A port authority's environment team has to find pollution among moored ships before it spreads. Bottle samples taken from a launch come days late and miss the deep water. The team wants a robotic fish: a free-swimming water monitor that drives itself with its tail, so that it does not wind ropes and weed round a propeller.

It patrols a salt-water harbour, reads copper, lead, phenols, oxygen and salinity at depth, and surfaces to report by satellite and telephone. Two people launch and recover it by hand, and in a swell one end may take most of the pull. Anyone handling it must be able to cut the drives from outside. If control fails under water, it must come up by itself.

The port's laboratory supplies the electrode cartridge. It measures 58 x 40 x 44 mm, with two M4 threads 26 mm apart on top and five electrodes underneath that need a steady flow of fresh harbour water.

A small marine-robotics workshop builds the fish. The batch does not pay for hardened moulds, and two technicians assemble and service it with hand tools.

| Need | Target or limit |
|---|---|
| Yearly volume | 5 |
| Overall size, tail straight | at most 1.7 m long, 0.4 m wide, 0.8 m high |
| Mass | at most 35 kg |
| Diving depth | 30 m of sea water, IP68 |
| Cruising speed | 1 m/s |
| Running time | 8 h at 60 W average |
| Lifting, at either end | 700 N upward; 190 N sideways |
| Side load on the tail fin | 80 N |
| Exchangeable sensor modules | 1.5 kg |
| Antenna above calm water when reporting | at least 80 mm |

The designer's answer:

**What the brief turns into**

At 30 m the water presses with 1,025 x 9.81 x 30 = 0.30 MPa. Eight hours at 60 W take 480 Wh. The fish must weigh almost exactly what it displaces, so every litre of dry space costs a kilogram. I take the 80 N on the tail fin 50 mm behind the fin's own pivot.

**A flooded skin round a dry tube**

A sealed hull is the obvious layout. But this outline encloses about 65 litres, so it would have to weigh some 67 kg to dive. I let the hull flood and keep only a tube, the tail gearbox and two slim pods dry.

The tube is 6061 aluminium, 504 mm long, with a 210 mm bore and a 3 mm wall. Hoop stress is 0.30 x 108 / 3 = 11 MPa. Buckling governs, and the thin-cylinder formula 0.92 E (t/R)^2.5 / (L/R) gives about 1.8 MPa, some six times the pressure. Each cap has two 3.5 mm O-rings in grooves 2.8 mm deep, a 20% squeeze.

The skin is two 3 mm ASA halves, 1,060 mm long and 350 mm wide together. They split on the middle plane, so each comes off its mould as an open dish. Sixteen M4 screws sit in 6.5 mm holes, so the plastic can grow 1.25 mm each way.

Three pairs of acetal half ribs clamp the tube and carry an aluminium rail above and below. Fifteen foam blocks give the missing lift. Seven stainless plates of 0.23 kg each in water trim it: three in the nose for pitch, four under the centre of lift for buoyancy.

**Lifting by either end**

Each handle is a 12 mm stainless rod. Its upright leg stands in a nylon socket, and its slanted leg is welded to a foot screwed through the top rail into a rib. If the front upright leg took the 190 N alone, it would see 190 x 136 mm / 170 mm³ = 152 MPa, under the 205 MPa yield of 316.

**Beating a tail through a slim stern**

The tail hinge is at x = 1000 mm and the fin's pivot 375 mm behind it. The hinge must hold 80 x 0.425 = 34 N m. A motor standing on the hinge would be simplest, but the hull is only about 90 mm wide there. A 32 mm gear motor fits a slim pod and peaks at 6 N m.

So the tail motor lies in the dry housing, on the rear cap. It gives 14 N m, 20 peak, and a 2:1 bevel pair doubles that to 28 and 40 before losses. I rate the joint at 25 N m and limit it to 35. At 300 degrees/s it can sweep the full ±45 degrees at 300 / (2π x 45) = 1.06 Hz.

The upright output shaft leaves through two lip seals. A 40 mm crank, a link and an equal lever on the tail yoke carry the motion aft. At 45 degrees the lever is only 28.3 mm, so the link carries 35 / 0.0283 = 1.24 kN. The shaft's upper 6004 bearing then takes 1.24 x 105 / 66 = 2.0 kN from the link, about 2.1 with the gear's push, against a static rating near 5 kN. Polyurethane buffers stop the crank at 46 degrees.

The tail rod is a 25 x 21 mm carbon tube. Its yoke and plug are stainless, because aluminium touching carbon corrodes in sea water. The yoke's 20.8 mm spigot is bored to 15 mm and sees 80 x 384 / 644 = 48 MPa where the bore ends.

**Aiming the fin without a moving cable**

A sprung, free fin needs no motor. But its pivot lies about 155 mm behind the root's leading edge on a chord of about 220 mm, so water would tend to turn it broadside. I drive it.

A motor at the fin would need a sealed case and a flexing cable on the tail. Instead the 32 mm motor sits in the lower hinge pod, and a toothed belt runs along the rod to an equal pulley. The fin needs 80 x 0.05 = 4 N m; the motor gives 4.5, 6 peak. At the 5.5 N m limit the belt pulls 5.5 / 0.0159 = 346 N. With 180 N set in each strand, the slack side just stays tight. When the tail swings and this motor stands still, the fin keeps its heading, so the controller adds the tail angle.

**Diving by moving a weight**

A ballast pump would let the fish hover, but it adds a tank, a valve and a silty opening to the sea. I slide a 2.3 kg brass block 60 mm either way inside the dry tube. With the centre of mass an estimated 17 mm below the centre of lift, the pitch is atan(2.3 x 60 / (39.4 x 17)) = 12 degrees.

The 10 x 2 mm screw is self-locking, so holding pitch takes no power. At 200 rpm it moves 6.7 mm/s. Brass keeps moving iron away from the compass.

**Sensing, reporting and rescue**

A 10 mm duct in the nose leads water from the chin past the electrodes. Only swimming drives this flow, so its steadiness is still to be measured. The antenna sits high in the dorsal fin, which is hollow and floods, so that little lift is needed to raise it.

A bought rescue pack on the right flank fires on command, or when the controller's heartbeat stops under water. Its 90 g of CO2 fill about 12 litres at 30 m, roughly 120 N, and the full 15 litres higher up.

**Power and leads**

The 25.9 V, 600 Wh battery hangs under the tray; boards and computer lie above. A magnetic key on the dorsal fin holds two relays in series, so pulling it stops the drives even if one contact has welded. Wet leads enter the housing through keyed plugs on the caps. Leads to the rear cap pass a blind-mate connector. No cable crosses a moving joint.

**Making five a year**

Shells are vacuum formed, because one simple mould per side is enough. The nose frame, saddles and fixed fins are printed in PA12, which allows sockets, ducts and pads in one piece. Rails, tray and airbag bracket are laser-cut. Parts that seal, hold bearings or carry the tail are mostly turned or milled. Motors, gears, belt, bearings, seals, computer and servo drivers are bought; the control and power boards are made for the fish.

**Building and opening it**

Build the dive slide, set it on the tray, add battery and boards, and slide this chassis in with the front cap. The rear cap follows with motor and gearbox. Then come the ribs, lower tail plate, tail, upper plate, fins, nose, floats and trim plates, and last the shells and the airbag's hatch. For service, the hatch, shells and nose frame come off. Three cap screws, moved to jacking threads, push the front cap out, and the chassis follows forward.

**Against the brief**

- Volume, 5 a year: met; nothing needs a hardened mould.
- Size: met, at about 1.51 x 0.35 x 0.71 m against 1.7 x 0.4 x 0.8 m.
- Mass, 35 kg: missed. The estimate is 39.4 kg, to be weighed. Less mass would need less dry volume or foam: at least 4.4 kg of parts and 4.4 / 1.025 = 4.3 litres of displacement must go together, plus whatever the stern fins, lifting bracket and satellite transmitter asked for below add. Before release the housing and all it carries must be laid out smaller and lighter; the 4.3 kg battery can give only a fifth of itself, 0.9 kg, before the 8 hours are missed.
- Depth: to be tested. The tube has margin; every seal needs a pressure test.
- Speed: missed as drawn. There are no dive planes, and pitch may become unsteady above about 0.4 m/s. Before release, horizontal fins at the stern, within the 0.4 m width, must steady it up to 1 m/s; towing tests have to show whether enough area fits there, and the fins add drag. Whether the tail's thrust then reaches 1 m/s on 60 W is not shown either and needs a swimming test.
- Running time: met at 60 W with a new battery, with 480 of 600 Wh used; once ageing has taken a fifth, the battery must be replaced; the average draw is to be measured.
- Lifting: missed as drawn. The rod holds the sideways pull by calculation; the nylon under both handles, and the rear saddle under 700 N, have still to be worked out. The nylon nose frame would break if its socket took the whole 700 N upward, and the fish could fall on its handlers. So before release a metal bracket must carry all 700 N from the upright leg to the rails, and a proof load must confirm it; it adds weight in the nose. Its way past the electrode cartridge, the nose plates and the front cap has still to be laid out.
- Fin side load: to be tested. It asks 34 of the 35 N m peak, which leaves little for seal friction; it cannot be held continuously, where 25 N m is the limit. I have to ask the port authority how long the load lasts; if it is lasting, or friction takes more than the 1 N m left, the fish needs a stronger tail motor.
- Sensor modules, 1.5 kg: to be tested. Removing the nose plates frees about 0.7 kg in water, less what the lifting bracket takes; a denser set also needs keel plates off, and its fit in the nose is not laid out.
- Antenna: to be tested; the estimate is 100 mm.
- Reporting: missed by satellite. The radio has a GSM telephone but only a satellite receiver; a satellite transmitter must be chosen and fitted in the dorsal fin before release.
- Drive cut-off and self-rescue: to be tested in the tank.

The model doesn't have the changes asked for above yet: it still has the larger, heavier housing and lacks the horizontal stern fins, the metal lifting bracket and the satellite transmitter.

The buoyancy reserve is about 1%, within the error of the sum, so the fish must be trimmed before its first dive. It stays down only by swimming nose-down. Fresh water needs all four keel plates off to keep that reserve.

design.py (build123d, millimetres) builds the pieces and their assembly, and ends with product, the parts list, where each made piece names the folder of its shop programs. Its other words: bodies: what moves as one, the first standing still; joins: how the copies of a body hold; joints: a tree, each at 0 in the pose drawn; stops: copies that meet at the end of a range; loops: pins that close a linkage; couples: gears, screws, belts and cables; cables: drawn only; order: each copy with the way it comes from, and how far; show: about six seconds of the product at work; stands: false if it is held, hung or bolted down; yearly: how many are made in a year; spec: the ratings, loads, sizes and flows of such a product; drives: what moves each axis; tools: tool points with their payload; balances: it walks, flies, swims or balances; unit: two parts of one bought reducer or screw. Part 1 of 4:

FILE: design.py
"""Robotic fish: a flooded fairing round a dry housing, with a two-hinge tail and a sliding dive weight."""
import functools
import math
from collections import namedtuple

from build123d import *

# Stations x run aft from the nose, heights z from the hull's axis; the left side is -y.
LIFT = 276  # the hull's axis above the floor
AFT, FORE, RIGHT, LEFT, UP, DOWN = (1, 0, 0), (-1, 0, 0), (0, 1, 0), (0, -1, 0), (0, 0, 1), (0, 0, -1)
SIDES = (-1, 1)
PITCH = {3: 0.5, 4: 0.7, 5: 0.8, 6: 1, 8: 1.25, 12: 1, 15: 1}  # ISO threads; M12 and M15 are fine
CLEAR = {3: 3.4, 4: 4.5, 5: 5.5, 6: 6.6}
HEAD = {3: 5.5, 4: 7, 5: 8.5, 6: 10}  # ISO 4762
KEY_FLATS = {3: 2.5, 4: 3, 5: 4, 6: 5}
LOCK_NUT = {4: (7, 3.2, 5), 6: (10, 5.2, 7), 8: (13, 6.8, 9.2)}  # ISO 10511
SUNK = 2.24  # ISO 10642 head, in diameters
BUTTON_HEAD = (5.7, 1.65)  # ISO 7380 M3
LEAD_IN = 0.5
SLIP, TIGHT = 0.04, 0.01  # taken off a sliding shaft, and off a bearing's seat (K7)
OVERSIZE = 0.1  # a polymer bush over its H7 seat
WASHER = {4: (4.3, 9, 0.8), 5: (5.3, 10, 1), 6: (6.4, 12, 1.6)}  # ISO 7089, under the cap screws that bear on nylon

# Axes
TAIL_X, TAIL_RANGE, TAIL_STOP, TAIL_POSE = 1000, 45, 46, -10
ROD_REACH, FIN_RANGE, FIN_STOP = 375, 45, 50
DIVE_X, DIVE_Z, DIVE_TRAVEL = 387, 20, 60

# Shell: stations and half heights; each section is a lens of two arcs
HULL = [(0, 5), (20, 33), (50, 65), (100, 107), (200, 167), (300, 199), (420, 210), (550, 200), (700, 167), (850, 115), (1000, 54), (1060, 31)]
HULL_L, BEAM, WALL = HULL[-1][0], 350 / 420, 3
NOTCH_X, NOTCH_H, NOTCH_R = 970, 42, 6
SONAR_X, SONAR_HOLE = 71, 54
BELLY_X, BELLY_HOLE = 282, (128, 168, 6)  # length, width, shift aft
SHELL_SCREWS = {"nose top": (167, 35, 1), "nose bottom": (177, 50, -1), "dorsal front": (305, 40, 1), "dorsal rear": (510, 40, 1),
                "handle": (715, 40, 1), "belly": (567, 40, -1), "fin top": (920, 24, 1), "fin bottom": (920, 24, -1)}  # x, y, above or below
PAD_D, PAD_L, PAD_GAP, INSERT_D, INSERT_L = 14, 16, 0.2, 5, 8
SHELL_HOLE, SHELL_HEAD = 6.5, (9.4, 0.8, 7.6, 2.2)  # the shell floats 1.25 each way under ISO 7380-2 heads: flange and dome
INTAKE = (30, 46, 11)  # in the chin's seam: from, to, width
SEAM_GAP, PARTING = 1, 0.25  # between the shell and what passes through it, and from each half to the middle plane

# Dorsal fin
DORSAL = [(312, 199), (345, 266), (381, 337), (414, 392), (441, 425), (468, 437), (495, 425), (522, 386), (563, 290), (601, 194)]
DORSAL_T, DORSAL_EDGE, DORSAL_ARCH, DORSAL_FOOT = 20, 8, (350, 490, 186), (40, 10)
PANEL = [(371, 223), (558, 223), (551, 290), (520, 326), (407, 326), (368, 282)]
PANEL_T, BEAD_W, BEAD_T = 1.5, 5, 1
BAY, BAY_DEPTH = (396, 524, 238, 302), 16  # for the satellite receiver and telephone
PATCH, PATCH_T = [(423, 330), (508, 330), (508, 385), (484, 417), (451, 417), (423, 385)], 3
ANTENNA_BAY, ANTENNA_DEPTH, ANTENNA_LEAD_X = (435, 496, 340, 392), 15, 465  # 100 and more above the waterline
KEY_SEAT, CHARGE_SEAT, SEAT_D, PORT_D, PORT_L = (584, 248), (600, 212), 16, 12, 24
DORSAL_LEAD_X, DORSAL_HOLE = 420, 9
DORSAL_SKIN, DORSAL_RIM, DORSAL_HOLLOW, DORSAL_FLOOD_X, DORSAL_VENT = 2.5, 9, (554, 196), (380, 460), 4  # it floods, so little lift is needed to raise it out of the water; the hollow's rear end and floor

# Handles: station and end of the upright leg, mouth of its socket, height of the bend's centre, which way the other leg slants
Handle = namedtuple("Handle", "x foot mouth top way")
FRONT_HANDLE, REAR_HANDLE = Handle(108, 20, 96, 214, 1), Handle(752, 112, 140, 218, -1)
HANDLE_D, HANDLE_R, HANDLE_ANGLE, HANDLE_PLAY, HANDLE_FLOOR, HANDLE_TAP = 12, 18, 135, 0.2, 8, 15
FOOT_Z, FOOT_T, FOOT_SPAN, FOOT_TOE = 151, 5, (-34, 9), 24  # the slanted leg is welded to a foot under two rail screws: its span about them and its width in front

# Rear fins, measured from the tail hinge
REAR_FIN = [(-180, 121), (-120, 177), (-62, 226), (-16, 246), (17, 230), (36, 180), (44, 110), (47, 34)]
REAR_FIN_T, REAR_FIN_EDGE, REAR_ROOT_X = 12, 4.5, -128
REAR_FOOT, REAR_FOOT_SCREWS = (-128, -38, 50, 8), [(x, y) for x in (-115, -50) for y in (-18, 18)]
REAR_DUCT, REAR_DUCT_D, REAR_SLIT = [(0, 200), (0, 226), (-40, 226), (-124, 140), (-124, 75), (-165, 75)], 7, 4.6  # the pod's lead snaps in from the right
CLIP, CLIP_SCREWS = (-36, 75, 135, 6), [(-28, 88), (-28, 122)]  # front edge, from, to, thickness
STRIP, STRIP_T = [(30, 95), (79, 97), (81, 222), (22, 222)], 2
TIES, TIE_SPAN, TIE_W, TIE_T, TIE_HOLE = [(44, 113), (34, 190)], (22, 58), 3.6, 1.2, 4.5  # cable ties round the strip: the fin's edge and height at each

# Dry housing
TUBE_X, TUBE_L, TUBE_OD, TUBE_ID, FLANGE_D, FLANGE_L = 196, 504, 216, 210, 238, 18  # bore and spigots 210 H8/f7
CAP_PCD, CAP_SCREWS, TRAY_TAP, CAP_TAP = 225, 6, 9, 10
JACK_HOLES = 3  # three of a cap's own screws, moved to these threads, push it out past its O-rings
CAP_FLANGE, CAP_T, CAP_H, CAP_RECESS = 12, 15, 36, 194
CAP_RING, CAP_GROOVES, CAP_GROOVE_W, CAP_GROOVE_D = (204, 3.5), (16, 25), 4.8, 204.4  # ISO 3601 groove for a 3.5 cord
FRONT_X, REAR_X = TUBE_X - CAP_FLANGE, TUBE_X + TUBE_L + CAP_FLANGE
FRONT_PORTS = {"sonar": (-50, 40), "dorsal": (36, 72), "chemistry": (-50, -55), "modem": (50, -55), "airbag": (56, 40)}  # y, z
REAR_PORTS = {"upper pod": (80, 15), "lower pod": (-80, 15)}
GAUGE_PORT, VENT_PORT, RELIEF_PORT, ANODE_AT = (-80, 12), (80, 12), (60, 60), (-60, 60)
ANODE, RAIL_ANODE_X = (26, 8), 400  # one on the rear cap, one under the bottom rail, each on bare metal
PORT_THREAD, SOCKET_L, PLUG_L = 12, 19, 38  # bulkhead connectors, M12 x 1

# Frame
RIB_T, RIB_R, RIB_GAP, RIB_EAR, RIB_BOLT_Y, RIB_TAP = 20, 121, 2, (137, 16), 129, 16
RIB_X = [TUBE_X + TUBE_L / 2 + k * ((TUBE_L - RIB_T) / 2 - FLANGE_L - RIB_GAP) for k in (-1, 0, 1)]
RAIL_DOWEL, RAIL_DOWEL_SEAT, RAIL_DOWEL_Z = (6, 24), 8, (FLANGE_L / 2, TUBE_L - FLANGE_L / 2)  # in the tube's flanges; they clock the top rail
RAIL_Z, RAIL_T, RAIL_W, RAIL_SCREW_Y, RAIL_SPAN = 130, 6, 44, 13, (188, 702)
RAIL_TOP, SADDLE_T = RAIL_Z + RAIL_T, 10
DORSAL_SCREW_X = (DORSAL[0][0] - 27, DORSAL[-1][0] + 13)
SADDLE_SPAN, SADDLE_SCREW_X, NOSE_SCREW_X, BELLY_SCREW_X = (628, 765), 693, 200, (471, 545, 589)
SADDLE_BACK = [(727, 148), (680, 160), (680, FOOT_Z)]  # rises under the shell, to carry the rear handle's overhang
STEM, STEM_W, SHELF, NOSE_HEAD_X = (166, 182), 40, (50, 12), 238
TRIM, TRIM_T, TRIM_R = (84, -116, -64), 10, 30  # width, from, to
TRIM_HOLES, TRIM_SLOT = [(0, -79), (0, -102)], 7.5  # with the left shell off and two nuts eased, a plate slides out sideways
TRIM_BOLT, TRIM_BOLT_HEAD, TRIM_BOLT_NECK, TRIM_SUNK = 55, (16.5, 3.8), (6.4, 4.6), 5  # DIN 603 M6, fixed in the nylon by its square neck; its nut clamps any number of plates
NOSE_PLATES, KEEL_PLATES, KEEL_X = 3, 4, 507  # those in the nose set the pitch; those under the centre of lift come off for fresh water
Float = namedtuple("Float", "stations thick y low high bore", defaults=[TUBE_OD])  # middle of each block, and where it ends toward the middle, below and above
FRONT_FLOAT, REAR_FLOAT, FLOAT_GAP = Float((490, 550), 60, 24, -134, 165), Float((600, 640), 40, 24, -104, 200), 2  # they leave 1% of lift in sea water
RIB_FLOAT, HEEL_FLOAT = Float((680,), 40, 26, 62, 200, 2 * RIB_R + 1), Float((408,), 60, 24, -27, 27)  # round the last rib, clear of its screws; under the airbag, to keep the fish upright
GEAR_FLOAT, GEAR_FLOAT_EDGE, GEAR_FLOAT_TOP, GEAR_FLOAT_AXIS = (782, 932), 6, 66, -18  # cut from a cone: span, thinnest edge, height beside the pod's lead, y of the cone's axis
DECK_FLOAT, DECK_FLOAT_X, DECK_FLOAT_R = (46, 92, 66), (747, 793), 16

# Sensors
SONAR_D, SONAR_H, SENSOR_SCREW_Y = 48, 66, 13
CHEMISTRY, CHEMISTRY_X = (58, 40, 44), 135
DUCT_D, DUCT_BORE, DUCT_Z, CELL_W, CELL_SLOT = 14, 10, -51, 20, (50, 8)  # swimming drives harbour water from the chin past the electrodes
MODEM_D, MODEM_L = 54, 110
CAGE_PCD, CAGE_BARS, CAGE_BAR_D, CAGE_BAR_L, CAGE_TAP, CAGE_RING = 100, 5, 7, 122, 12, (112, 86, 8)
PROBE_D, PROBE_THREAD, PROBE_OUT, PROBE_H = 12, 6, 69, 26  # M12 x 1; it ends inside the guard ring

# Airbag, under a hatch in the right shell; its z axis leans from upright to the right
AIRBAG, BAG_X, BAG_LEAN, BAG_SEAT, BAG_TAP = (156, 86, 40), 355, 50, 114, 8
BAG_BRACKET, BAG_RAIL_X, BAG_SCREW_Y = (354, 426), (364, 416), 36
BAG_SHEET_T, BAG_BEND_R = 5, 6.5  # the bracket carries the full bag's lift to the top rail
HATCH, HATCH_R, HATCH_SCREW_X, HATCH_POST, HATCH_FLOOR = (162, 92), 12, 50, 15, 8

# Chassis in the housing
TRAY_Z, SHEET_T, TRAY_W, TRAY_END, TRAY_SKIRT, TRAY_TAB_W = -10, 3, 184, 650, 24, 64
TRAY_X, TRAY_SIDES = FRONT_X + CAP_T, (232, 630)
TRAY_PORTS, SNAP_BUSH = [(218, -50), (218, 50), (626, -36)], (10, 12, 15, 7)  # bore, hole, flange, length
BATTERY_PORT, BATTERY_BUSH = (527, -68), (19, 22, 25, 7)  # passes the battery's XT60 plug
TRAY_TAB_HOLES = [(y, -27) for y in (-18, 18)]
BULKHEAD_T, BULKHEAD_D, BULKHEAD_ID, BULKHEAD_BAR, BULKHEAD_BROW, BULKHEAD_LEAD_IN = 12, 209.6, 188, (-35, -17), 56, 2
PILOT_PIN, PILOT_PIN_AT, PILOT_PIN_SEAT, PILOT_HOLE = (8, 70), (-52, 70), 8, (8.5, 16)  # clocks the chassis 11 before the O-rings bite; the hole and its funnel
BATTERY, BATTERY_X, BATTERY_PAD = (270, 124, 64), 362, (266, 118, 2)
BUFFER_D, BUFFER_H, BUFFER_STUD = 12, 10, 6
STRAP_DEPTH = BATTERY[2] + BATTERY_PAD[2] - 0.3  # the straps squeeze the pad
STRAP_T, STRAP_W, STRAP_INSIDE, STRAP_SPAN, STRAP_SCREW_Y, STRAP_X = 2, 25, BATTERY[1] + 0.6, 170, 77, (305, 440)
DECK_Z, DECK_SPAN, DECK_W = 52, (250, 620), 116
STANDOFF_D, STANDOFF_L, BOARD_T, BOARD_INSET, BOARD_HOLE = 4.2, 10, 1.6, 5, 3.2
Unit = namedtuple("Unit", "length width height x y z")
CONTROL_BOARD, POWER_BOARD = Unit(80, 90, BOARD_T, 432, 0, DECK_Z + STANDOFF_L), Unit(120, 90, BOARD_T, 548, 0, DECK_Z + STANDOFF_L)
CONTROL_PLUGS = {"depth": (-24, -1), "leak": (-11, -1), "dive motor": (4, -1), "fin driver": (21, -1),
                 "front limit": (-20, 1), "rear limit": (-8, 1), "airbag": (5, 1), "tail driver": (21, 1)}  # along the board, left or right edge
POWER_PLUGS, BOARD_DROP_Y, COMPUTER_PLUG_X = {"battery": (-19, -1), "fin driver": (32, -1), "key": (-42, 1), "charging": (-24, 1), "tail driver": (32, 1)}, 66, -32
COMPUTER, POTENTIOSTAT = Unit(104, 72, 20, 332, 0, DECK_Z + SHEET_T), Unit(76, 36, 18, 372, -68, TRAY_Z)
TAIL_DRIVER, FIN_DRIVER = Unit(76, 36, 20, 580, 66, TRAY_Z), Unit(76, 36, 20, 580, -66, TRAY_Z)
SWITCH_GAP, SWITCH_SLOT, SWITCH_W, SWITCH_TRIP = 1.5, 2, 12, 5  # from the weight's flank, set in slots of that travel; they trip that far before the stops
LEAK_SENSOR, LEAK_Z = Unit(30, 10, 6, 0, 0, 0), -98  # on the bulkhead, in the bilge
DRAWER_Z, DRAWER_FLANGE, DRAWER_BODY, DRAWER_NOSE, DRAWER_SCREW_Y = 70, (76, 18), (50, 14), (44, 10), 32  # joins the chassis to the rear cap as it slides home
DRAWER_PLUG_L, DRAWER_SOCKET, DRAWER_WIPE, DRAWER_TAP = 24, (54, 21), 10, 7
UNIT_EAR, UNIT_BASE = 8, 3

# Gear motors: diameter, length of gearbox, motor and encoder, encoder's diameter, pilot, shaft, its key, bolt circle and thread
Motor = namedtuple("Motor", "d gearbox can encoder hood boss boss_h shaft shaft_l key pcd thread")  # key: width, height over the shaft, from, to
TAIL_MOTOR = Motor(52, 62, 80, 12, 50, 32, 3, 12, 33, (4, 1.5, 13, 31), 40, 4)
FIN_MOTOR = Motor(32, 43, 43, 10, 22, 21, 3.5, 8, 20, (3, 1.2, 5.5, 15.5), 26, 3)
TAIL_ENCODER = FIN_MOTOR._replace(gearbox=12, can=14)
DIVE_MOTOR = Motor(36, 33, 57, 14, 34, 22, 2.5, 8, 20, None, 28, 3)
MOTOR_TAP = 7

# Dive slide
WEIGHT, GUIDE_D, GUIDE_Y, GUIDE_BUSH, GUIDE_SEAT = (90, 90, 38), 10, 32, (12, 15), 8
LIMIT_SWITCHES = [Unit(30, SWITCH_W, 26, DIVE_X + way * (DIVE_TRAVEL + WEIGHT[0] / 2 - SWITCH_TRIP), (WEIGHT[1] + SWITCH_W) / 2 + SWITCH_GAP, TRAY_Z) for way in SIDES]
LEAD_D, LEAD_PITCH, LEAD_END, LEAD_NUT = 10, 2, 8, (20, 19)  # Tr10 x 2, self-locking; the thread is drawn plain
NUT_FLANGE, NUT_PCD, NUT_TAP = (36, 5), 26, 11
RETAINER, RETAINER_PCD, RETAINER_TAP, LEAD_SPACER, LEAD_STUD = (18, 38), 30, 8, (12, 2), 14  # the 608 is clamped in its block and on the screw, so it takes the thrust both ways
BLOCK_T, BLOCK_X, BLOCK_SCREW_Y, BLOCK_TAP, STOP_COLLAR = 12, (266, 530), 36, 11, (20, 10)  # DIN 705 collars
COUPLING_D, COUPLING_L, COUPLING_X, COUPLING_SCREWS = 20, 33, 498, (8, 22)
B608, B6004, B6902, B6802 = (8, 22, 7, 12.5), (20, 42, 12, 27), (15, 28, 7, 19.2), (15, 24, 5, 17.9)  # bore, outside, width, inner ring

# Tail gearbox, measured from its upright shaft
GEAR_X, MOTOR_Z, MOTOR_SEAT = 768, -65, 10
GEAR_FRONT, GEAR_HALF, GEAR_TOP, GEAR_BOTTOM, GEAR_CORNER = REAR_X - GEAR_X, 48, -29, -104, 20
EAR_T, EAR_Y, EAR_Z, EAR_ROOT, EAR_SCREWS = 12, 68, -88, 6.5, [(y, z) for y in (-60, 60) for z in (-42, -78)]
GEAR_PILOT, PINION_SEAT, PINION_THROAT, FACE_RING, FACE_GROOVE = (50, 4), 13, (40.4, 30), (54, 2.5), (53, 60, 1.9)
CHAMBER_D, CHAMBER_Z, SEAL_BOSS, SEAL_LIP_D, MAIN_SEAL = 78, -43, (44, -14), 30, (19, 35, 7)  # the bearing passes freely over the seals' land
PILOT_PLAY, SHIM, WAVE_WASHER = 0.15, (30, 41.9, 1), (35, 41.6, 0.5, 2)  # DIN 988 shims, picked to set the mesh; the washer's bore, outside, sheet and height
COVER_D, COVER_T, COVER_SPIGOT, COVER_BOSS, COVER_PCD, COVER_RING = 96, 5, 8, (54, -116), 87, (74.5, 2)
LOWER_BEARING_Z, UPPER_BEARING_Z, WHEEL_TOP, COLLAR_D, KEYWAY_DEPTH = -111, CHAMBER_Z - WAVE_WASHER[3], -79, 25, {3: 1.4, 4: 1.8, 6: 2.8}
ShaftKey = namedtuple("ShaftKey", "shaft middle length width sunk")  # DIN 6885 A
WHEEL_KEY, CRANK_KEY = ShaftKey(B6004[0], -89, 18, 6, 3.5), ShaftKey(MAIN_SEAL[0], 0, 20, 6, 3.5)
MODULE, PINION_TEETH, WHEEL_TEETH, TOOTH_FACE, BACKLASH = 2, 18, 36, 13, 0.16
LEVER, LEVER_R, ARM_H, CHEEK_GAP, CRANK_R, LINK_PIN = 40, 9, 26, 17, 17, 8
LUG_R, CRANK_SLIT, CLAMP_SCREWS, CLAMP_SEAT = 37, 1.5, [(-17, s * 6.5) for s in SIDES], (9, 10)  # the crank's lug clamps the shaft and meets the buffers; x and diameter of the screws' seats
STOP_PIN, STOP_PIN_X, STOP_SLEEVE, STOP_SLEEVE_BORE = (10, 55), 33, (14, 40), 9.5  # the buffers are stretched onto their pins
LINK_W, LINK_T, LINK_BUSH = 10, 16, 10
PLATE_Z, PLATE_T, PLATE_HALF, PLATE_TAPER_X, PLATE_EYE_R = 21, 8, 46, 62, 28
PLATE_SCREWS = [(x, y) for x in (-36, 36) for y in (-38, 38)]
POST, POST_SCREW_X, POST_DOWEL, POST_DOWEL_X = (130, 16), (66, 121, 176), (6, 55), (80, 162)  # the dowels pass both plates and line up the pods
POST_TAP, PLATE_TAP, COVER_TAP = 14, 14, 9

# Pods on the tail hinge, heights from the hull's axis
POD_D, POD_BORE, POD_THREAD, POD_PITCH, POD_NECK, POD_SPIGOT = 36, 32.2, 33, 0.75, 30, 31
POD_NECK_Z, POD_NOSE_Z, POD_CAP_Z, POD_END_Z, POD_BAND, POD_SCREWED = (40, 64), 70, 188, 198, 2, 5.5
POD_FLANGE, POD_PCD, POD_LEAD_IN = (50, 6), 42, 0.3
POD_RING, POD_GROOVE, POD_MOUTH = (30.5, 1.5), (31, 2), (33.4, 5)  # ISO 3601 groove for a 1.5 cord, and the tube's plain bore over it, clear of the thread
POD_GROOVE_Z = (POD_NOSE_Z + POD_BAND + 1, POD_CAP_Z - POD_BAND - 1 - POD_GROOVE[1])
POD_MOTOR_Z, POD_SEAL, POD_BEARING_Z, GLAND = 90, (14, 28, 7), (30.5, 69), (8, 11, 7)
POD_WEB_Z, POD_WEB_HOLE, POD_PILOT = 86, 3.2, (32, 84)  # motor or encoder is bolted to a web in the tube, which a pilot centres on the nose: its diameter and end
CIRCLIP, CIRCLIP_GROOVE = (1.2, 2.9, 4.8, 5.4, 2), (29.4, 1.3)  # DIN 472 for 28: thickness, width, lugs, gap, plier holes
POD_THROAT, POD_HOLLOW, SPANNER_HOLES = 21.5, (24, POD_CAP_Z + 2), (24, 3, 4)  # the last: pitch, diameter, depth
SPINDLE_D, SPINDLE_COLLAR, SPINDLE_TOP, SPINDLE_FLAT, SPINDLE_FLAT_END, SOCKET_Z, SOCKET_KEYWAY = 12, 17.5, 85.5, 5.5, 18, 69, 12
GLAND_L, POD_CAP_FOOT = POD_END_Z - POD_HOLLOW[1], POD_MOTOR_Z + FIN_MOTOR.gearbox + FIN_MOTOR.can + 1
HINGE_SHIM, HINGE_PLAY = (12, 18, 0.5), 0.1  # DIN 988, picked from 0.2 to 0.8 to leave the yoke that end play

# Tail
HUB_R, HUB_H, NECK_W, NECK_L, SLOT_END, YOKE_BUSH = 16, 39, 24, 33, 19, (14, 10, 20, 1)  # a bush's outside, length, flange and its thickness
ROD_D, ROD_ID, ROD_L, SPIGOT_D, SPIGOT_L, SPIGOT_ROOT, SPIGOT_HOLLOW = 25, 21, 280, 20.8, 42, 1.5, (15, 34)
ROD_END, PLUG_COLLAR, STUD_D, STUD_L, STUD_RELIEF = 60, 2, 15, 11, (13.5, 1.5)  # the M15 x 1 nut jacks the head aft, up to 3 either way, to 180 N in each strand
SLIDE_D, SLIDE_L, SLIDE_KEY, HEAD_RECESS, HEAD_SCREW_X = 13, 25, ShaftKey(13, 25, 16, 4, 2.5), (15.5, 6.5), (-38, -28)  # the head slides on the plug without turning
ROD_NUT = (25, 5, 4, 2)  # DIN 981 KM2: outside, width, slot's width and depth
HEAD_L, HEAD_H, FIN_PIN, FIN_PIN_TIP, FIN_BUSH, TIP_BUSH = 50, 44, 12, 8, (14, 12, 20, 1), (12, 12, 18, 1)
PULLEY_BORE, PULLEY_SEAT, FIN_FLAT, DRAW_THREAD = 10, 10.015, 4, (5, 10)  # H6 on ground p5, with a flat; a stud in the spindle's tip draws its pulley on
FIN_STOP_PIN, FIN_STOP_R, FIN_STOP_WAY, CROSS_PIN = (5, 20), 13.5, (7, 5), (3, 20, 0.6)  # dowels in the bracket run in curved slots of the head
GUIDE_X, BELT_GUIDE = (102, 188), (6, 37, 29)
BELT_PITCH, BELT_W, BELT_BACK, BELT_LAND, PULLEY_TEETH, PULLEY_W = 5, 15, 1.17, 0.57, 20, 16  # HTD 5M
BELT_TOOTH = [(0.58, 1.94), (1.07, 1.61), (1.44, 0.97), (1.8, 0)]  # along the belt, depth below the land
PULLEY_GROOVE = (3.25, 3.05, 2.16, 1.48)  # mouth, floor, depth, corner

# Caudal fin, measured from its pin
FIN_LEADING, FIN_TIP, FIN_TRAILING = [(-158, 17), (-46, 144), (96, 270)], (138, 256), [(115, 155), (65, 0)]
FIN_T, FIN_EDGE, FIN_WINDOW_X = 6, 1.5, -66
BRACKET, BRACKET_T, BRACKET_R, BRACKET_MOUTH = (-12, 28, 40), 22, 5, (20, 23.2)  # from, to, half height; throat, half gap
RIM, RIM_T, RIM_R, PIN_WAY = (-24, 42, 53), 5, 20, (14, 6.5)
RIM_SCREWS = [(x, z * s) for x, z in ((-12, 46.5), (17, 46.5), (35, 20)) for s in SIDES]
SHOE, SHOE_T = [(-155, -34), (-38, -38), (6, -146), (-58, -146)], 16


def facing(at, way):
    """A place whose z axis points that way."""
    return Location(Plane(origin=at, z_dir=way))


def lengthwise(x, y=0, z=0, way=1):
    """A place whose z axis points aft, or forward, with its y axis up."""
    return Location(Plane(origin=(x, y, z), x_dir=(0, way, 0), z_dir=(way, 0, 0)))


def circle_of(d, count, start=0):
    return [(d / 2 * math.cos(a), d / 2 * math.sin(a)) for a in (math.radians(start + 360 * k / count) for k in range(count))]


def block(x, y, z, mode=Mode.ADD):
    """A box between two values on each axis; one number stands for a centred width."""
    (x0, x1), (y0, y1), (z0, z1) = (sorted(v) if isinstance(v, tuple) else (-v / 2, v / 2) for v in (x, y, z))
    with Locations((x0, y0, z0)):
        Box(x1 - x0, y1 - y0, z1 - z0, align=Align.MIN, mode=mode)


def boss(points, way, d, length, mode=Mode.ADD):
    with Locations(*[facing(p, way) for p in points]):
        Cylinder(d / 2, length, align=(Align.CENTER, Align.CENTER, Align.MIN), mode=mode)


def holes(points, way, d, depth, mouth=0):
    """Holes that start at the points; mouth is the diameter of a 90 degree lead-in or countersink."""
    boss(points, way, d, depth, Mode.SUBTRACT)
    if mouth:
        with Locations(*[facing(p, way) for p in points]):
            Cone(mouth / 2, d / 2, (mouth - d) / 2, align=(Align.CENTER, Align.CENTER, Align.MIN), mode=Mode.SUBTRACT)


def tapped_holes(points, way, size, depth):
    """Blind threads, drilled two pitches deeper."""
    holes(points, way, size, depth)
    holes(points, way, size - PITCH[size], depth + 2 * PITCH[size])


def half_section(*steps):
    """A turned outline from (diameter, z) or (diameter, z, chamfer) corners."""
    corners, points = [Vector(s[0] / 2, 0, s[1]) for s in steps], []
    for k, (corner, step) in enumerate(zip(corners, steps)):
        neighbours = (corners[k - 1], corners[(k + 1) % len(steps)])
        points += [corner + (n - corner).normalized() * step[2] for n in neighbours] if len(step) > 2 else [corner]
    return Face(Wire.make_polygon(points))


def side_outline(points, radius=0):
    """A polygon of (x, z) corners in the fish's middle plane."""
    face = Face(Wire.make_polygon([(x, 0, z) for x, z in points]))
    return face.fillet_2d(radius, face.vertices()) if radius else face


def across(face, y0, y1, mode=Mode.ADD):
    extrude(face.moved(Location((0, y0, 0))), y1 - y0, dir=RIGHT, mode=mode)


def oblong(x0, x1, z0, z1, radius=0):
    return side_outline([(x0, z0), (x1, z0), (x1, z1), (x0, z1)], radius)


# ---- Shell
@functools.cache
def hull_row(x, inset=0):
    """Half height and half width of the hull at x, or of a surface that far inside it."""
    line, low, high = Edge.make_spline([Vector(*row) for row in HULL]), 0, 1
    for _ in range(24):
        t = (low + high) / 2
        low, high = (t, high) if line.position_at(t).X < x else (low, t)
    height, way = line.position_at(t).Y, line.tangent_at(t)
    return height - inset * math.hypot(1, way.Y / way.X), BEAM * height - inset * math.hypot(1, BEAM * way.Y / way.X)


def hull_height(x, y, inset=0):
    height, width = hull_row(x, inset)
    radius = (height**2 + width**2) / (2 * width)
    return math.sqrt(max(radius**2 - (abs(y) + radius - width) ** 2, 0))


def shell_screw(name, side):
    """Where a shell screw's head lies, and the outward normal there."""
    x, y, up = SHELL_SCREWS[name]
    rise_x, rise_y = (hull_height(x + 1, y) - hull_height(x - 1, y)) / 2, (hull_height(x, y + 1) - hull_height(x, y - 1)) / 2
    return Vector(x, side * y, up * hull_height(x, y)), Vector(-rise_x, -side * rise_y, up).normalized()


def shell_pads(name, shift=0):
    """Two pads that bear on the shell, each with a hole for an insert."""
    for side in SIDES:
        at, normal = shell_screw(name, side)
        seat = at - normal * (WALL + PAD_GAP) - Vector(shift, 0, 0)
        boss([seat], -normal, PAD_D, PAD_L)
        holes([seat], -normal, INSERT_D, INSERT_L + 3)


def hull_stations(inset):
    return [inset + (HULL_L + bool(inset) - inset) * (k / 30) ** 1.35 for k in range(31)]


@functools.cache
def hull_half(inset=0):
    """The left half of the hull as a solid, or the room inside it."""
    sections = []
    for x in hull_stations(inset):
        height, width = hull_row(x, inset)
        sections.append(Wire([Edge.make_three_point_arc((x, 0, -height), (x, -width, 0), (x, 0, height)), Edge.make_line((x, 0, height), (x, 0, -height))]))
    return Solid.make_loft(sections)


def handle_path(handle):
    """The upright end of a handle, start, middle and end of its bend, and where the slanted leg meets its foot; then the way that leg points."""
    centre, turn = Vector(handle.x + handle.way * HANDLE_R, 0, handle.top), math.radians(HANDLE_ANGLE)
    bend = [centre + Vector(-handle.way * math.cos(a), 0, math.sin(a)) * HANDLE_R for a in (0, turn / 2, turn)]
    way = Vector(handle.way * math.sin(turn), 0, math.cos(turn))
    return Vector(handle.x, 0, handle.foot), *bend, bend[2] + way * (FOOT_Z + FOOT_T - bend[2].Z) / way.Z, way


@functools.cache
def shell_openings(up):
    """The openings along the back (1) or the belly (-1), seen from above."""
    with BuildSketch() as openings:
        front, rear = TAIL_X + REAR_FIN[0][0] - 3, TAIL_X + REAR_FIN[-1][0] + 2
        with Locations(((front + rear) / 2, 0)):
            SlotOverall(rear - front, REAR_FIN_T + SEAM_GAP)
        with Locations((TAIL_X, 0)):
            Circle(POD_NECK / 2 + SEAM_GAP)
        if up < 0:
            with Locations((BELLY_X + BELLY_HOLE[2], 0)):
                Ellipse(BELLY_HOLE[0] / 2, BELLY_HOLE[1] / 2)
            with Locations((sum(INTAKE[:2]) / 2, 0)):
                SlotOverall(INTAKE[1] - INTAKE[0], INTAKE[2])
        else:
            with Locations((SONAR_X, 0)):
                Circle(SONAR_HOLE / 2)
            with Locations(((DORSAL[0][0] + DORSAL[-1][0]) / 2, 0)):
                RectangleRounded(DORSAL[-1][0] - DORSAL[0][0] + 2 * SEAM_GAP, DORSAL_T + SEAM_GAP, DORSAL_EDGE)
            for handle in (FRONT_HANDLE, REAR_HANDLE):
                *_, start, tip, way = handle_path(handle)
                crossing = next(p for p in (start + way * k for k in range(round((tip - start).length))) if p.Z < hull_height(round(p.X), 0) - WALL / 2)
                with Locations((handle.x, 0)):
                    Circle(HANDLE_D / 2 + SEAM_GAP)
                with Locations((round(crossing.X), 0)):
                    SlotOverall(2 * HANDLE_D, HANDLE_D + 2 * SEAM_GAP)
    return openings.sketch


def tail_notch():
    return oblong(NOTCH_X, HULL_L + 20, -NOTCH_H / 2, NOTCH_H / 2, NOTCH_R)


@functools.cache
def make_left_shell():
    with BuildPart() as shell:
        add(hull_half())
        add(hull_half(WALL), mode=Mode.SUBTRACT)
        block((-1, HULL_L + 1), 2 * PARTING, 2 * LIFT, Mode.SUBTRACT)
        across(tail_notch(), -80, 10, Mode.SUBTRACT)
        for up in SIDES:
            extrude(shell_openings(up), LIFT, dir=(0, 0, up), mode=Mode.SUBTRACT)
        for name in SHELL_SCREWS:
            at, normal = shell_screw(name, -1)
            holes([at + normal], -normal, SHELL_HOLE, WALL + 3)
    return shell.part


BAG = Pos(BAG_X, 0, 0) * Rot(-BAG_LEAN, 0, 0)
BAG_OUT, BAG_LID, HATCH_SCREWS = Plane(BAG).z_dir, BAG_SEAT + AIRBAG[2], [(s * HATCH_SCREW_X, 0) for s in SIDES]


def hatch_outline(gap=0):
    with BuildSketch(Plane(BAG * Pos(0, 0, BAG_SEAT))) as outline:
        RectangleRounded(HATCH[0] + 2 * gap, HATCH[1] + 2 * gap, HATCH_R + gap)
    return outline.sketch


def make_right_shell():
    left = make_left_shell()
    with BuildPart() as shell:
        mirror(left, Plane.XZ)
        extrude(hatch_outline(SEAM_GAP), BAG_SEAT, mode=Mode.SUBTRACT)
    return shell.part


def make_airbag_hatch():
    """It stands on the airbag's lid and flies off with it."""
    inside, outside, out = hull_half(WALL).mirror(Plane.XZ), hull_half().mirror(Plane.XZ), BAG_OUT
    posts = [(BAG * Pos(x, y, BAG_LID)).position for x, y in HATCH_SCREWS]
    with BuildPart() as hatch:
        extrude(hatch_outline(), BAG_SEAT)
        add(inside, mode=Mode.SUBTRACT)
        boss(posts, out, HATCH_POST, AIRBAG[2])
        add(outside, mode=Mode.INTERSECT)
        holes(posts, out, CLEAR[4], HATCH_FLOOR)
        holes([at + out * HATCH_FLOOR for at in posts], out, WASHER[4][1] + 1, AIRBAG[2])
    return hatch.part


# ---- Fixed fins and handles
def dorsal_outline():
    with BuildSketch(Plane.XZ) as outline:
        with BuildLine():
            Spline(*DORSAL)
            Polyline(DORSAL[-1], (DORSAL[-1][0], RAIL_TOP), (DORSAL[0][0], RAIL_TOP), DORSAL[0])
        make_face()
    return outline.sketch


def dorsal_hollow():
    """The flooded room between the fin's skins, round the walls of both bays."""
    edge = Edge.make_spline([Vector(*point) for point in DORSAL])
    rim = [edge.position_at(k / 24) + edge.tangent_at(k / 24).rotate(Axis.Z, -90) * DORSAL_RIM for k in range(25)]
    with BuildSketch(Plane.XZ) as hollow:
        with BuildLine():
            Spline(*rim)
            Line(rim[-1], rim[0])
        make_face()
        with Locations(DORSAL_HOLLOW):
            Rectangle(LIFT, LIFT, align=(Align.MAX, Align.MIN), mode=Mode.INTERSECT)
        for x0, x1, z0, z1 in (BAY, ANTENNA_BAY):
            with Locations(((x0 + x1) / 2, (z0 + z1) / 2)):
                RectangleRounded(x1 - x0 + 2 * DORSAL_SKIN, z1 - z0 + 2 * DORSAL_SKIN, 6 + DORSAL_SKIN, mode=Mode.SUBTRACT)
    return hollow.sketch


def make_dorsal_fin():
    front, tip = DORSAL[0][0], max(DORSAL, key=lambda point: point[1])
    with BuildPart() as fin:
        extrude(dorsal_outline(), DORSAL_T / 2, both=True)
        fillet([e for e in fin.edges().filter_by(Plane.XZ) if e.center().Z > RAIL_TOP + 1], DORSAL_EDGE)
        for x in DORSAL_SCREW_X:  # feet on the top rail
            inward = 1 if x < front else -1
            block((x - inward * 9, x + inward * (DORSAL_FOOT[0] + 9)), RAIL_W, (RAIL_TOP, RAIL_TOP + DORSAL_FOOT[1]))
            holes([(x, s * RAIL_SCREW_Y, RAIL_TOP) for s in SIDES], UP, CLEAR[6], DORSAL_FOOT[1])
        across(oblong(*DORSAL_ARCH[:2], RAIL_Z - 20, DORSAL_ARCH[2], 15), -DORSAL_T, DORSAL_T, Mode.SUBTRACT)
        for name in ("dorsal front", "dorsal rear"):
            x, y, _ = SHELL_SCREWS[name]
            top = hull_height(x, y) - 15
            block((x - PAD_D / 2 - 2, x + PAD_D / 2 + 2), 2 * y, (top - PAD_L, top))
            block((x - PAD_D / 2 - 2, x + 20), DORSAL_T, (RAIL_TOP, top))
            shell_pads(name)
        across(oblong(*BAY, 6), -DORSAL_T / 2, BAY_DEPTH - DORSAL_T / 2, Mode.SUBTRACT)
        holes([(DORSAL_LEAD_X, 0, DORSAL_ARCH[2])], UP, DORSAL_HOLE, BAY[2] - DORSAL_ARCH[2] + 1)
        across(oblong(*ANTENNA_BAY, 6), -DORSAL_T / 2, ANTENNA_DEPTH - DORSAL_T / 2, Mode.SUBTRACT)
        holes([(ANTENNA_LEAD_X, 0, BAY[3])], UP, 8, ANTENNA_BAY[2] - BAY[3])
        for x, z in (KEY_SEAT, CHARGE_SEAT):  # seats on the trailing edge, each with a duct to the bay
            boss([(x, 0, z)], FORE, SEAT_D, PORT_L)
            holes([(x, 0, z)], FORE, PORT_D, PORT_L)
            duct = Vector(BAY[1] - 8, 0, max(z, BAY[2] + 10)) - Vector(x - PORT_L + 3, 0, z)
            holes([(x - PORT_L + 3, 0, z)], duct, 7, duct.length)
        extrude(dorsal_hollow(), DORSAL_T / 2 - DORSAL_SKIN, both=True, mode=Mode.SUBTRACT)
        holes([(x, 0, DORSAL_ARCH[2]) for x in DORSAL_FLOOD_X], UP, DORSAL_HOLE, DORSAL_HOLLOW[1] - DORSAL_ARCH[2])
        holes([(tip[0], 0, ANTENNA_BAY[3])], UP, DORSAL_VENT, tip[1] - ANTENNA_BAY[3] + 1)  # lets the air out of the bays and the hollow
    return fin.part


def make_panel_bead():
    with BuildPart() as bead:
        across(side_outline(PANEL, 9), -BEAD_T, 0)
        across(oblong(*BAY, 6), -BEAD_T, 0, Mode.SUBTRACT)
    return bead.part


def make_dorsal_panel():
    with BuildPart() as panel:
        across(Face(side_outline(PANEL, 9).outer_wire().offset_2d(-BEAD_W)), -PANEL_T, 0)
    return panel.part


def make_antenna_cover():
    with BuildPart() as cover:
        across(side_outline(PATCH, 4), -PATCH_T, 0)
    return cover.part


def make_handle(handle):
    foot, start, middle, end, tip, way = handle_path(handle)
    with BuildPart() as rod:
        with BuildLine():
            Line(foot, start)
            ThreePointArc(start, middle, end)
            Line(end, tip + way * HANDLE_D)
        with BuildSketch(Plane(foot)):
            Circle(HANDLE_D / 2)
        sweep()
        holes([tip], DOWN, 4 * HANDLE_D, 2 * HANDLE_D)  # the mitre
        tapped_holes([foot], UP, 6, HANDLE_TAP)
    return rod.part


def make_front_handle():
    return make_handle(FRONT_HANDLE)


def make_rear_handle():
    return make_handle(REAR_HANDLE)


def make_handle_foot():
    front, rear = FOOT_SPAN
    with BuildPart() as foot:
        with BuildSketch() as outline:
            Polygon((front, -FOOT_TOE / 2), (-rear, -STEM_W / 2), (rear, -STEM_W / 2), (rear, STEM_W / 2), (-rear, STEM_W / 2), (front, FOOT_TOE / 2), align=None)
            fillet(outline.vertices(), 3)
        extrude(amount=FOOT_T)
        holes([(0, s * RAIL_SCREW_Y, 0) for s in SIDES], UP, CLEAR[6], FOOT_T)
    return foot.part


def handle_socket(handle):
    """A deep socket for the upright leg, with the way for a screw from below."""
    floor = handle.foot - HANDLE_FLOOR
    boss([(handle.x, 0, floor)], UP, 2 * HANDLE_D, handle.mouth - floor)
    holes([(handle.x, 0, handle.foot)], UP, HANDLE_D + HANDLE_PLAY, handle.top - handle.foot)
    holes([(handle.x, 0, floor)], UP, CLEAR[6], HANDLE_FLOOR)
    holes([(handle.x, 0, floor)], DOWN, WASHER[6][1] + 1, floor)


def trim_bolt_seats(points, way):
    """The recess for each bolt's head at the points, and the square hole under it."""
    holes(points, way, TRIM_BOLT_HEAD[0] + 1, TRIM_SUNK)
    with Locations(*[facing(p, way) for p in points]):
        Box(CLEAR[6], CLEAR[6], STEM[1] - STEM[0], align=(Align.CENTER, Align.CENTER, Align.MIN), mode=Mode.SUBTRACT)


def rear_duct():
    with BuildLine(mode=Mode.PRIVATE) as duct:
        FilletPolyline(*[(x, 0, z) for x, z in REAR_DUCT], radius=19)
    return duct.wire()


@functools.cache
def rear_fin_blank():
    """What the two rear fins share; both are drawn upright."""
    root = PLATE_Z + PLATE_T
    x0, x1, width, thick = REAR_FOOT
    with BuildPart() as fin:
        with BuildSketch(Plane.XZ):
            with BuildLine():
                Spline(*REAR_FIN)
                Polyline(REAR_FIN[-1], (0, REAR_FIN[-1][1]), (0, root), (REAR_ROOT_X, root), REAR_FIN[0])
            make_face()
        extrude(amount=REAR_FIN_T / 2, both=True)
        fillet(fin.edges().filter_by(GeomType.LINE, reverse=True), REAR_FIN_EDGE)
        block((x0, x1), width, (root, root + thick))  # foot on the tail plate
        holes([(x, y, root) for x, y in REAR_FOOT_SCREWS], UP, CLEAR[5], thick)
        x, y, _ = SHELL_SCREWS["fin top"]
        block((x - TAIL_X - 12, x - TAIL_X + 6), 2 * y - 4, (root, hull_height(x, y) - 14))
        shell_pads("fin top", TAIL_X)
        holes([(0, 0, root)], UP, POD_D + 0.6, POD_END_Z + 1 - root)
        holes([(0, 0, root)], UP, POD_FLANGE[0] + 1, POD_FLANGE[1] + 0.5)
        block((-POD_D / 2 + 1.5, POD_D / 2 - 1.5), 2 * REAR_FIN_T, (root, POD_END_Z + GLAND[2] + 1), Mode.SUBTRACT)
        with BuildSketch(Plane((0, 0, REAR_DUCT[0][1]))):
            Circle(REAR_DUCT_D / 2)
        sweep(path=rear_duct(), mode=Mode.SUBTRACT)
        holes([(x, REAR_FIN_T / 2, z) for x, z in CLIP_SCREWS], LEFT, 2.3, REAR_FIN_T - 2)
    return fin.part


def duct_slit(side):
    with BuildSketch(Plane((0, side * REAR_FIN_T / 2, REAR_DUCT[0][1]))) as section:
        Rectangle(REAR_SLIT, REAR_FIN_T)
    sweep(section.sketch, path=rear_duct(), mode=Mode.SUBTRACT)


def make_rear_fin():
    blank = rear_fin_blank()
    with BuildPart() as fin:
        add(blank)
        duct_slit(1)
    return fin.part


def make_lower_fin():
    blank = rear_fin_blank()
    with BuildPart() as fin:
        add(blank)
        duct_slit(-1)
        for _, z in TIES:
            block((TIE_SPAN[0] - TIE_T - 0.4, TIE_SPAN[0]), 2 * REAR_FIN_T, (z - TIE_HOLE / 2, z + TIE_HOLE / 2), Mode.SUBTRACT)
    return fin.part


def make_pod_clip():
    front, z0, z1, thick = CLIP
    with BuildPart() as clip:
        across(oblong(front, -5, z0, z1, 5), REAR_FIN_T / 2, REAR_FIN_T / 2 + thick)
        holes([(0, 0, z0)], UP, POD_D + 0.2, z1 - z0)
        holes([(x, REAR_FIN_T / 2, z) for x, z in CLIP_SCREWS], RIGHT, CLEAR[3], thick)
    return clip.part


def make_trim_strip():
    with BuildPart() as strip:
        across(side_outline([(x, -z) for x, z in STRIP], 3), 0, STRIP_T)
        holes([(TIE_SPAN[1] + TIE_T / 2, 0, -z) for _, z in TIES], RIGHT, TIE_HOLE, STRIP_T)
    return strip.part


# ---- Frame
OUTLET_X = CHEMISTRY_X + CELL_SLOT[0] / 2

def make_nose_frame():
    foot, head = -RAIL_TOP - SADDLE_T, RAIL_TOP + SADDLE_T
    (front, rear), (shelf_x, shelf_t), post = STEM, SHELF, FRONT_HANDLE
    room, cell, (slot_l, slot_w) = hull_half(WALL + SEAM_GAP / 2), -CHEMISTRY[2] - PAD_GAP, CELL_SLOT
    with BuildPart() as frame:
        boss([(0, 0, DUCT_Z)], AFT, DUCT_D, CHEMISTRY_X - CHEMISTRY[0] / 2 - 1)
        add(room, mode=Mode.INTERSECT)
        mirror(about=Plane.XZ)
        block((CHEMISTRY_X - CHEMISTRY[0] / 2 - 2, front), CELL_W, (DUCT_Z - DUCT_D / 2 - 1, cell))  # the flow cell, which the cartridge closes from above
        holes([(0, 0, DUCT_Z)], AFT, DUCT_BORE, OUTLET_X)
        block((CHEMISTRY_X - slot_l / 2, CHEMISTRY_X + slot_l / 2), slot_w, (DUCT_Z, cell), Mode.SUBTRACT)
        holes([(OUTLET_X, CELL_W / 2, DUCT_Z)], LEFT, DUCT_BORE - 2, CELL_W)
        across(side_outline([(front, -RAIL_TOP), (rear, foot), (NOSE_SCREW_X + 10, foot), (NOSE_SCREW_X + 10, -RAIL_TOP), (rear, -RAIL_TOP), (rear, RAIL_TOP),
                             (NOSE_HEAD_X, RAIL_TOP), (NOSE_HEAD_X, head), (rear + 2, head), (front, RAIL_TOP)]), -STEM_W / 2, STEM_W / 2)
        block((shelf_x, front), STEM_W, (0, shelf_t))
        boss([(post.x, 0, 0)], UP, 2 * HANDLE_D, post.mouth)
        block((post.x, front), HANDLE_D, (0, post.mouth))
        block((RIB_X[0] + FOOT_SPAN[0], NOSE_HEAD_X), STEM_W, (head, FOOT_Z))
        for name in ("nose top", "nose bottom"):
            x, y, up = SHELL_SCREWS[name]
            top = hull_height(x, y) - 14
            block(STEM, 2 * y - 8, (up * (top - PAD_L), up * top))
            shell_pads(name)
        trim_bolt_seats([(rear, y, z) for y, z in TRIM_HOLES], FORE)
        handle_socket(post)
        block((rear, NOSE_HEAD_X), STEM_W, (RAIL_Z - 10, RAIL_TOP), Mode.SUBTRACT)
        for s in SIDES:
            holes([(RIB_X[0], s * RAIL_SCREW_Y, RAIL_TOP)], UP, CLEAR[6], FOOT_Z - RAIL_TOP)
            holes([(NOSE_SCREW_X, s * RAIL_SCREW_Y, foot)], UP, CLEAR[6], SADDLE_T)
            holes([(x, s * SENSOR_SCREW_Y, 0) for x in (SONAR_X, CHEMISTRY_X)], UP, CLEAR[4], shelf_t)
    return frame.part


def make_handle_saddle():
    (front, rear), top, post = SADDLE_SPAN, RAIL_TOP + SADDLE_T, REAR_HANDLE
    x, y, _ = SHELL_SCREWS["handle"]
    step, floor = RAIL_SPAN[1] + 1, FLANGE_D / 2 + 1
    with BuildPart() as saddle:
        across(side_outline([(front, RAIL_TOP), (step, RAIL_TOP), (step, floor), (rear, floor), (rear, RAIL_TOP), *SADDLE_BACK, (front, FOOT_Z)]), -RAIL_W / 2, RAIL_W / 2)
        block((step, x + 6), 2 * y - 4, (floor + 2, hull_height(x, y) - 14))
        shell_pads("handle")
        handle_socket(post)
        block((front, step), RAIL_W, (floor, RAIL_TOP), Mode.SUBTRACT)
        holes([(sx, s * RAIL_SCREW_Y, RAIL_TOP) for sx in (RIB_X[2], SADDLE_SCREW_X) for s in SIDES], UP, CLEAR[6], FOOT_Z - RAIL_TOP)
        holes([(SADDLE_SCREW_X, s * RAIL_SCREW_Y, top) for s in SIDES], UP, WASHER[6][1] + 1, 40)
    return saddle.part


KEEL_SHIFT = KEEL_X + sum(TRIM[1:]) / 2
KEEL_HOLES = [(KEEL_SHIFT - z, y) for y, z in TRIM_HOLES]


def make_belly_saddle():
    """It also carries the keel plates and their bolts, insulated from the aluminium rail."""
    x, y, _ = SHELL_SCREWS["belly"]
    bottom = 15 - hull_height(x, y)
    with BuildPart() as saddle:
        block((BELLY_SCREW_X[0] - 9, BELLY_SCREW_X[-1] + 9), RAIL_W, (-RAIL_TOP - SADDLE_T, -RAIL_TOP))
        block((x - 9, x + 9), RAIL_W, (bottom, -RAIL_TOP))
        block((x - 9, x + 9), 2 * y, (bottom, bottom + PAD_L))
        shell_pads("belly")
        holes([(sx, 0, -RAIL_TOP) for sx in BELLY_SCREW_X], DOWN, CLEAR[6], SADDLE_T)
        trim_bolt_seats([(*at, -RAIL_TOP) for at in KEEL_HOLES], DOWN)
    return saddle.part


def make_half_rib():
    reach, ear = RIB_EAR
    with BuildPart() as rib:
        with BuildSketch() as outline:
            Circle(RIB_R)
            Rectangle(2 * reach, 2 * ear)
            Rectangle(RAIL_W, 2 * RAIL_Z)
            fillet([v for v in outline.vertices() if abs(math.hypot(v.X, v.Y) - RIB_R) < 0.01 and 1 < v.Y], 3.5)
            Circle(TUBE_OD / 2, mode=Mode.SUBTRACT)
            with Locations((0, RIB_GAP / 2)):
                Rectangle(3 * reach, 2 * reach, align=(Align.CENTER, Align.MAX), mode=Mode.SUBTRACT)
        extrude(amount=RIB_T / 2, both=True)
        holes([(RIB_BOLT_Y, ear, 0)], LEFT, CLEAR[5], ear)
        holes([(-RIB_BOLT_Y, ear, 0)], LEFT, 5, ear)
        tapped_holes([(s * RAIL_SCREW_Y, RAIL_Z, 0) for s in SIDES], LEFT, 6, RIB_TAP)
    return rib.part


def foot_taps(up):
    """The M6 threads for the printed feet on the top (1) or bottom (-1) rail."""
    if up > 0:
        return [(x, s * RAIL_SCREW_Y) for x in (*DORSAL_SCREW_X, SADDLE_SCREW_X) for s in SIDES]
    return [*((NOSE_SCREW_X, s * RAIL_SCREW_Y) for s in SIDES), *((x, 0) for x in BELLY_SCREW_X)]


def rail_taps(up):
    return foot_taps(up) + [(x, 0) for x in (BAG_RAIL_X if up > 0 else [RAIL_ANODE_X])]


CAGE_AT = [(BELLY_X + x, y) for x, y in circle_of(CAGE_PCD, CAGE_BARS, 180)]
MODEM_AT = [(BELLY_X + x, y) for x, y in circle_of(36, 4, 45)]


def make_rail(up):
    with BuildPart() as rail:
        with BuildSketch():
            with Locations((sum(RAIL_SPAN) / 2, 0)):
                RectangleRounded(RAIL_SPAN[1] - RAIL_SPAN[0], RAIL_W, 4)
            if up < 0:
                with Locations((BELLY_X, 0)):
                    Circle(CAGE_RING[0] / 2 + 3)
            else:
                with Locations((TUBE_X + RAIL_DOWEL_Z[0], 0)):
                    Circle(RAIL_DOWEL[0] / 2 + 0.1, mode=Mode.SUBTRACT)
                with Locations((TUBE_X + RAIL_DOWEL_Z[1], 0)):
                    SlotOverall(RAIL_DOWEL[0] + 2, RAIL_DOWEL[0] + 0.2, mode=Mode.SUBTRACT)
        extrude(amount=RAIL_T)
        holes([(x, s * RAIL_SCREW_Y, 0) for x in RIB_X for s in SIDES], UP, CLEAR[6], RAIL_T)
        holes([(x, y, 0) for x, y in rail_taps(up)], UP, 6, RAIL_T)
        if up < 0:
            holes([(x, y, RAIL_T) for x, y in CAGE_AT + MODEM_AT], DOWN, CLEAR[4], RAIL_T, mouth=4 * SUNK)
    return rail.part


def make_top_rail():
    return make_rail(1)


def make_bottom_rail():
    return make_rail(-1)


def make_cage_bar():
    with BuildPart() as bar:
        boss([(0, 0, 0)], UP, CAGE_BAR_D, CAGE_BAR_L)
        tapped_holes([(0, 0, 0)], UP, 4, CAGE_TAP)
        tapped_holes([(0, 0, CAGE_BAR_L)], DOWN, 4, CAGE_TAP)
    return bar.part


def make_cage_ring():
    outside, inside, thick = CAGE_RING
    with BuildPart() as ring:
        with BuildSketch() as outline:
            Circle(outside / 2)
            SlotCenterPoint((PROBE_OUT / 2, 0), (PROBE_OUT, 0), PROBE_D + 8)
            fillet([v for v in outline.vertices() if abs(math.hypot(v.X, v.Y) - outside / 2) < 0.01 and abs(v.Y) > 1], 5)
            Circle(inside / 2, mode=Mode.SUBTRACT)
        extrude(amount=thick)
        holes([(PROBE_OUT, 0, 0)], UP, PROBE_D, thick)
        holes([(x - BELLY_X, y, thick) for x, y in CAGE_AT], DOWN, CLEAR[4], thick, mouth=4 * SUNK)
    return ring.part


def make_trim_weight():
    width, low, high = TRIM
    with BuildPart() as weight:
        with BuildSketch() as outline:
            with Locations((0, (low + high) / 2)):
                Rectangle(width, high - low)
            fillet(outline.vertices().group_by(Axis.Y)[-1], 3)
            fillet(outline.vertices().group_by(Axis.Y)[0], TRIM_R)
            with Locations(*[(y + width / 2, z) for y, z in TRIM_HOLES]):
                SlotCenterToCenter(width, TRIM_SLOT, mode=Mode.SUBTRACT)
            fillet([v for v in outline.vertices() if v.X > TRIM_SLOT and any(abs(abs(v.Y - z) - TRIM_SLOT / 2) < 0.01 for _, z in TRIM_HOLES)], 2)
        extrude(amount=TRIM_T)
    return weight.part


def make_float(size):
    height, width = hull_row(size.stations[-1] + size.thick / 2, WALL + FLOAT_GAP)
    radius = (height**2 + width**2) / (2 * width)
    with BuildPart() as foam:
        with BuildSketch() as outline:
            with Locations((round(width - radius), 0)):
                Circle(round(radius))
            with Locations((size.y, size.low)):
                Rectangle(radius, size.high - size.low, align=Align.MIN, mode=Mode.INTERSECT)
            Circle(size.bore / 2, mode=Mode.SUBTRACT)
            fillet(outline.vertices(), 3)
        extrude(amount=size.thick / 2, both=True)
    return foam.part


def make_front_float():
    return make_float(FRONT_FLOAT)


def make_rear_float():
    return make_float(REAR_FLOAT)


def make_rib_float():
    return make_float(RIB_FLOAT)


def make_heel_float():
    return make_float(HEEL_FLOAT)


def gear_float_cone():
    """Station and radius at each end of the cone that a gearbox float is cut from."""
    return [(x, round(hull_row(x, WALL + FLOAT_GAP)[1] - GEAR_FLOAT_AXIS)) for x in GEAR_FLOAT]


def make_gearbox_float():
    (front, big), (rear, small) = gear_float_cone()
    high, low = (round(math.sqrt(r**2 - (GEAR_HALF + GEAR_FLOAT_EDGE - GEAR_FLOAT_AXIS) ** 2)) for r in (big, small))
    knee = front + (rear - front) * (high - GEAR_FLOAT_TOP) / (high - low)
    with BuildPart() as foam:
        with Locations(lengthwise(front, GEAR_FLOAT_AXIS)):
            Cone(big, small, rear - front, align=(Align.CENTER, Align.CENTER, Align.MIN), rotation=(0, 0, 180))
        across(side_outline([(front, -high), (rear, -low), (rear, low), (knee, GEAR_FLOAT_TOP), (front, GEAR_FLOAT_TOP)], 3), GEAR_HALF, big, Mode.INTERSECT)
    return foam.part


def make_deck_float():
    length, width, height = DECK_FLOAT
    with BuildPart() as foam:
        with BuildSketch() as outline:
            Rectangle(width, height, align=(Align.CENTER, Align.MIN))
            fillet(outline.vertices().group_by(Axis.Y)[-1], DECK_FLOAT_R)
        extrude(amount=length / 2, both=True)
    return foam.part


BAG_SCREWS = [(x - BAG_X, s * BAG_SCREW_Y) for x in BAG_RAIL_X for s in SIDES]


def bag_bracket_line():
    """The middle of the sheet, as (y, z): its edge on the rail, the bend, and its edge under the airbag."""
    lean, level, seat, end = math.radians(BAG_LEAN), RAIL_TOP + BAG_SHEET_T / 2, BAG_SEAT - BAG_SHEET_T / 2, AIRBAG[1] / 2
    return [(-RAIL_W / 2, level), ((seat - level * math.cos(lean)) / math.sin(lean), level), tuple((BAG * Pos(0, end, seat)).position)[1:]]


def make_airbag_bracket():
    with BuildPart() as bracket:
        with BuildSketch(Plane.YZ.offset(BAG_BRACKET[0])):
            with BuildLine():
                FilletPolyline(*bag_bracket_line(), radius=BAG_BEND_R + BAG_SHEET_T / 2)
            trace(line_width=BAG_SHEET_T)
        extrude(amount=BAG_BRACKET[1] - BAG_BRACKET[0], dir=AFT)
        holes([(x, 0, RAIL_TOP) for x in BAG_RAIL_X], UP, CLEAR[6], BAG_SHEET_T)
        holes([(BAG * Pos(x, y, BAG_SEAT)).position for x, y in BAG_SCREWS], -BAG_OUT, CLEAR[4], BAG_SHEET_T)
    return bracket.part


# ---- Dry housing
def make_housing_tube():
    def end(z, way):
        return [(TUBE_OD, z + way * FLANGE_L), (FLANGE_D, z + way * FLANGE_L), (FLANGE_D, z, LEAD_IN), (TUBE_ID + 1.5, z), (TUBE_ID, z + way * 2.5)]
    with BuildPart() as tube:
        revolve(half_section(*end(0, 1), *end(TUBE_L, -1)[::-1]), Axis.Z)
        for z, way in ((0, UP), (TUBE_L, DOWN)):
            holes([(x, y, z) for x, y in circle_of(CAP_PCD, CAP_SCREWS)], way, 6, FLANGE_L)
        holes([(0, FLANGE_D / 2, z) for z in RAIL_DOWEL_Z], LEFT, RAIL_DOWEL[0], RAIL_DOWEL_SEAT + 1)
    return tube.part


@functools.cache
def cap_blank():
    spigot = TUBE_ID - 2 * SLIP
    grooves = [corner for z in CAP_GROOVES for corner in ((spigot, z), (CAP_GROOVE_D, z), (CAP_GROOVE_D, z + CAP_GROOVE_W), (spigot, z + CAP_GROOVE_W))]
    with BuildPart() as cap:
        revolve(half_section((0, 0), (FLANGE_D, 0, 1), (FLANGE_D, CAP_FLANGE), (spigot, CAP_FLANGE), *grooves, (spigot, CAP_H, 1), (CAP_RECESS, CAP_H, LEAD_IN), (CAP_RECESS, CAP_T), (0, CAP_T)), Axis.Z)
    return cap.part


JACK_AT = circle_of(CAP_PCD, JACK_HOLES, 90)


def flange_holes():
    holes([(x, y, 0) for x, y in circle_of(CAP_PCD, CAP_SCREWS)], UP, CLEAR[6], CAP_FLANGE)
    holes([(x, y, 0) for x, y in JACK_AT], UP, 6, CAP_FLANGE)


def make_front_cap():
    with BuildPart() as cap:
        add(cap_blank())
        flange_holes()
        holes([(y, z, 0) for y, z in (*FRONT_PORTS.values(), GAUGE_PORT, VENT_PORT)], UP, PORT_THREAD, CAP_T)
        tapped_holes([(y, z, CAP_T) for y, z in TRAY_TAB_HOLES], DOWN, 5, TRAY_TAP)
    return cap.part
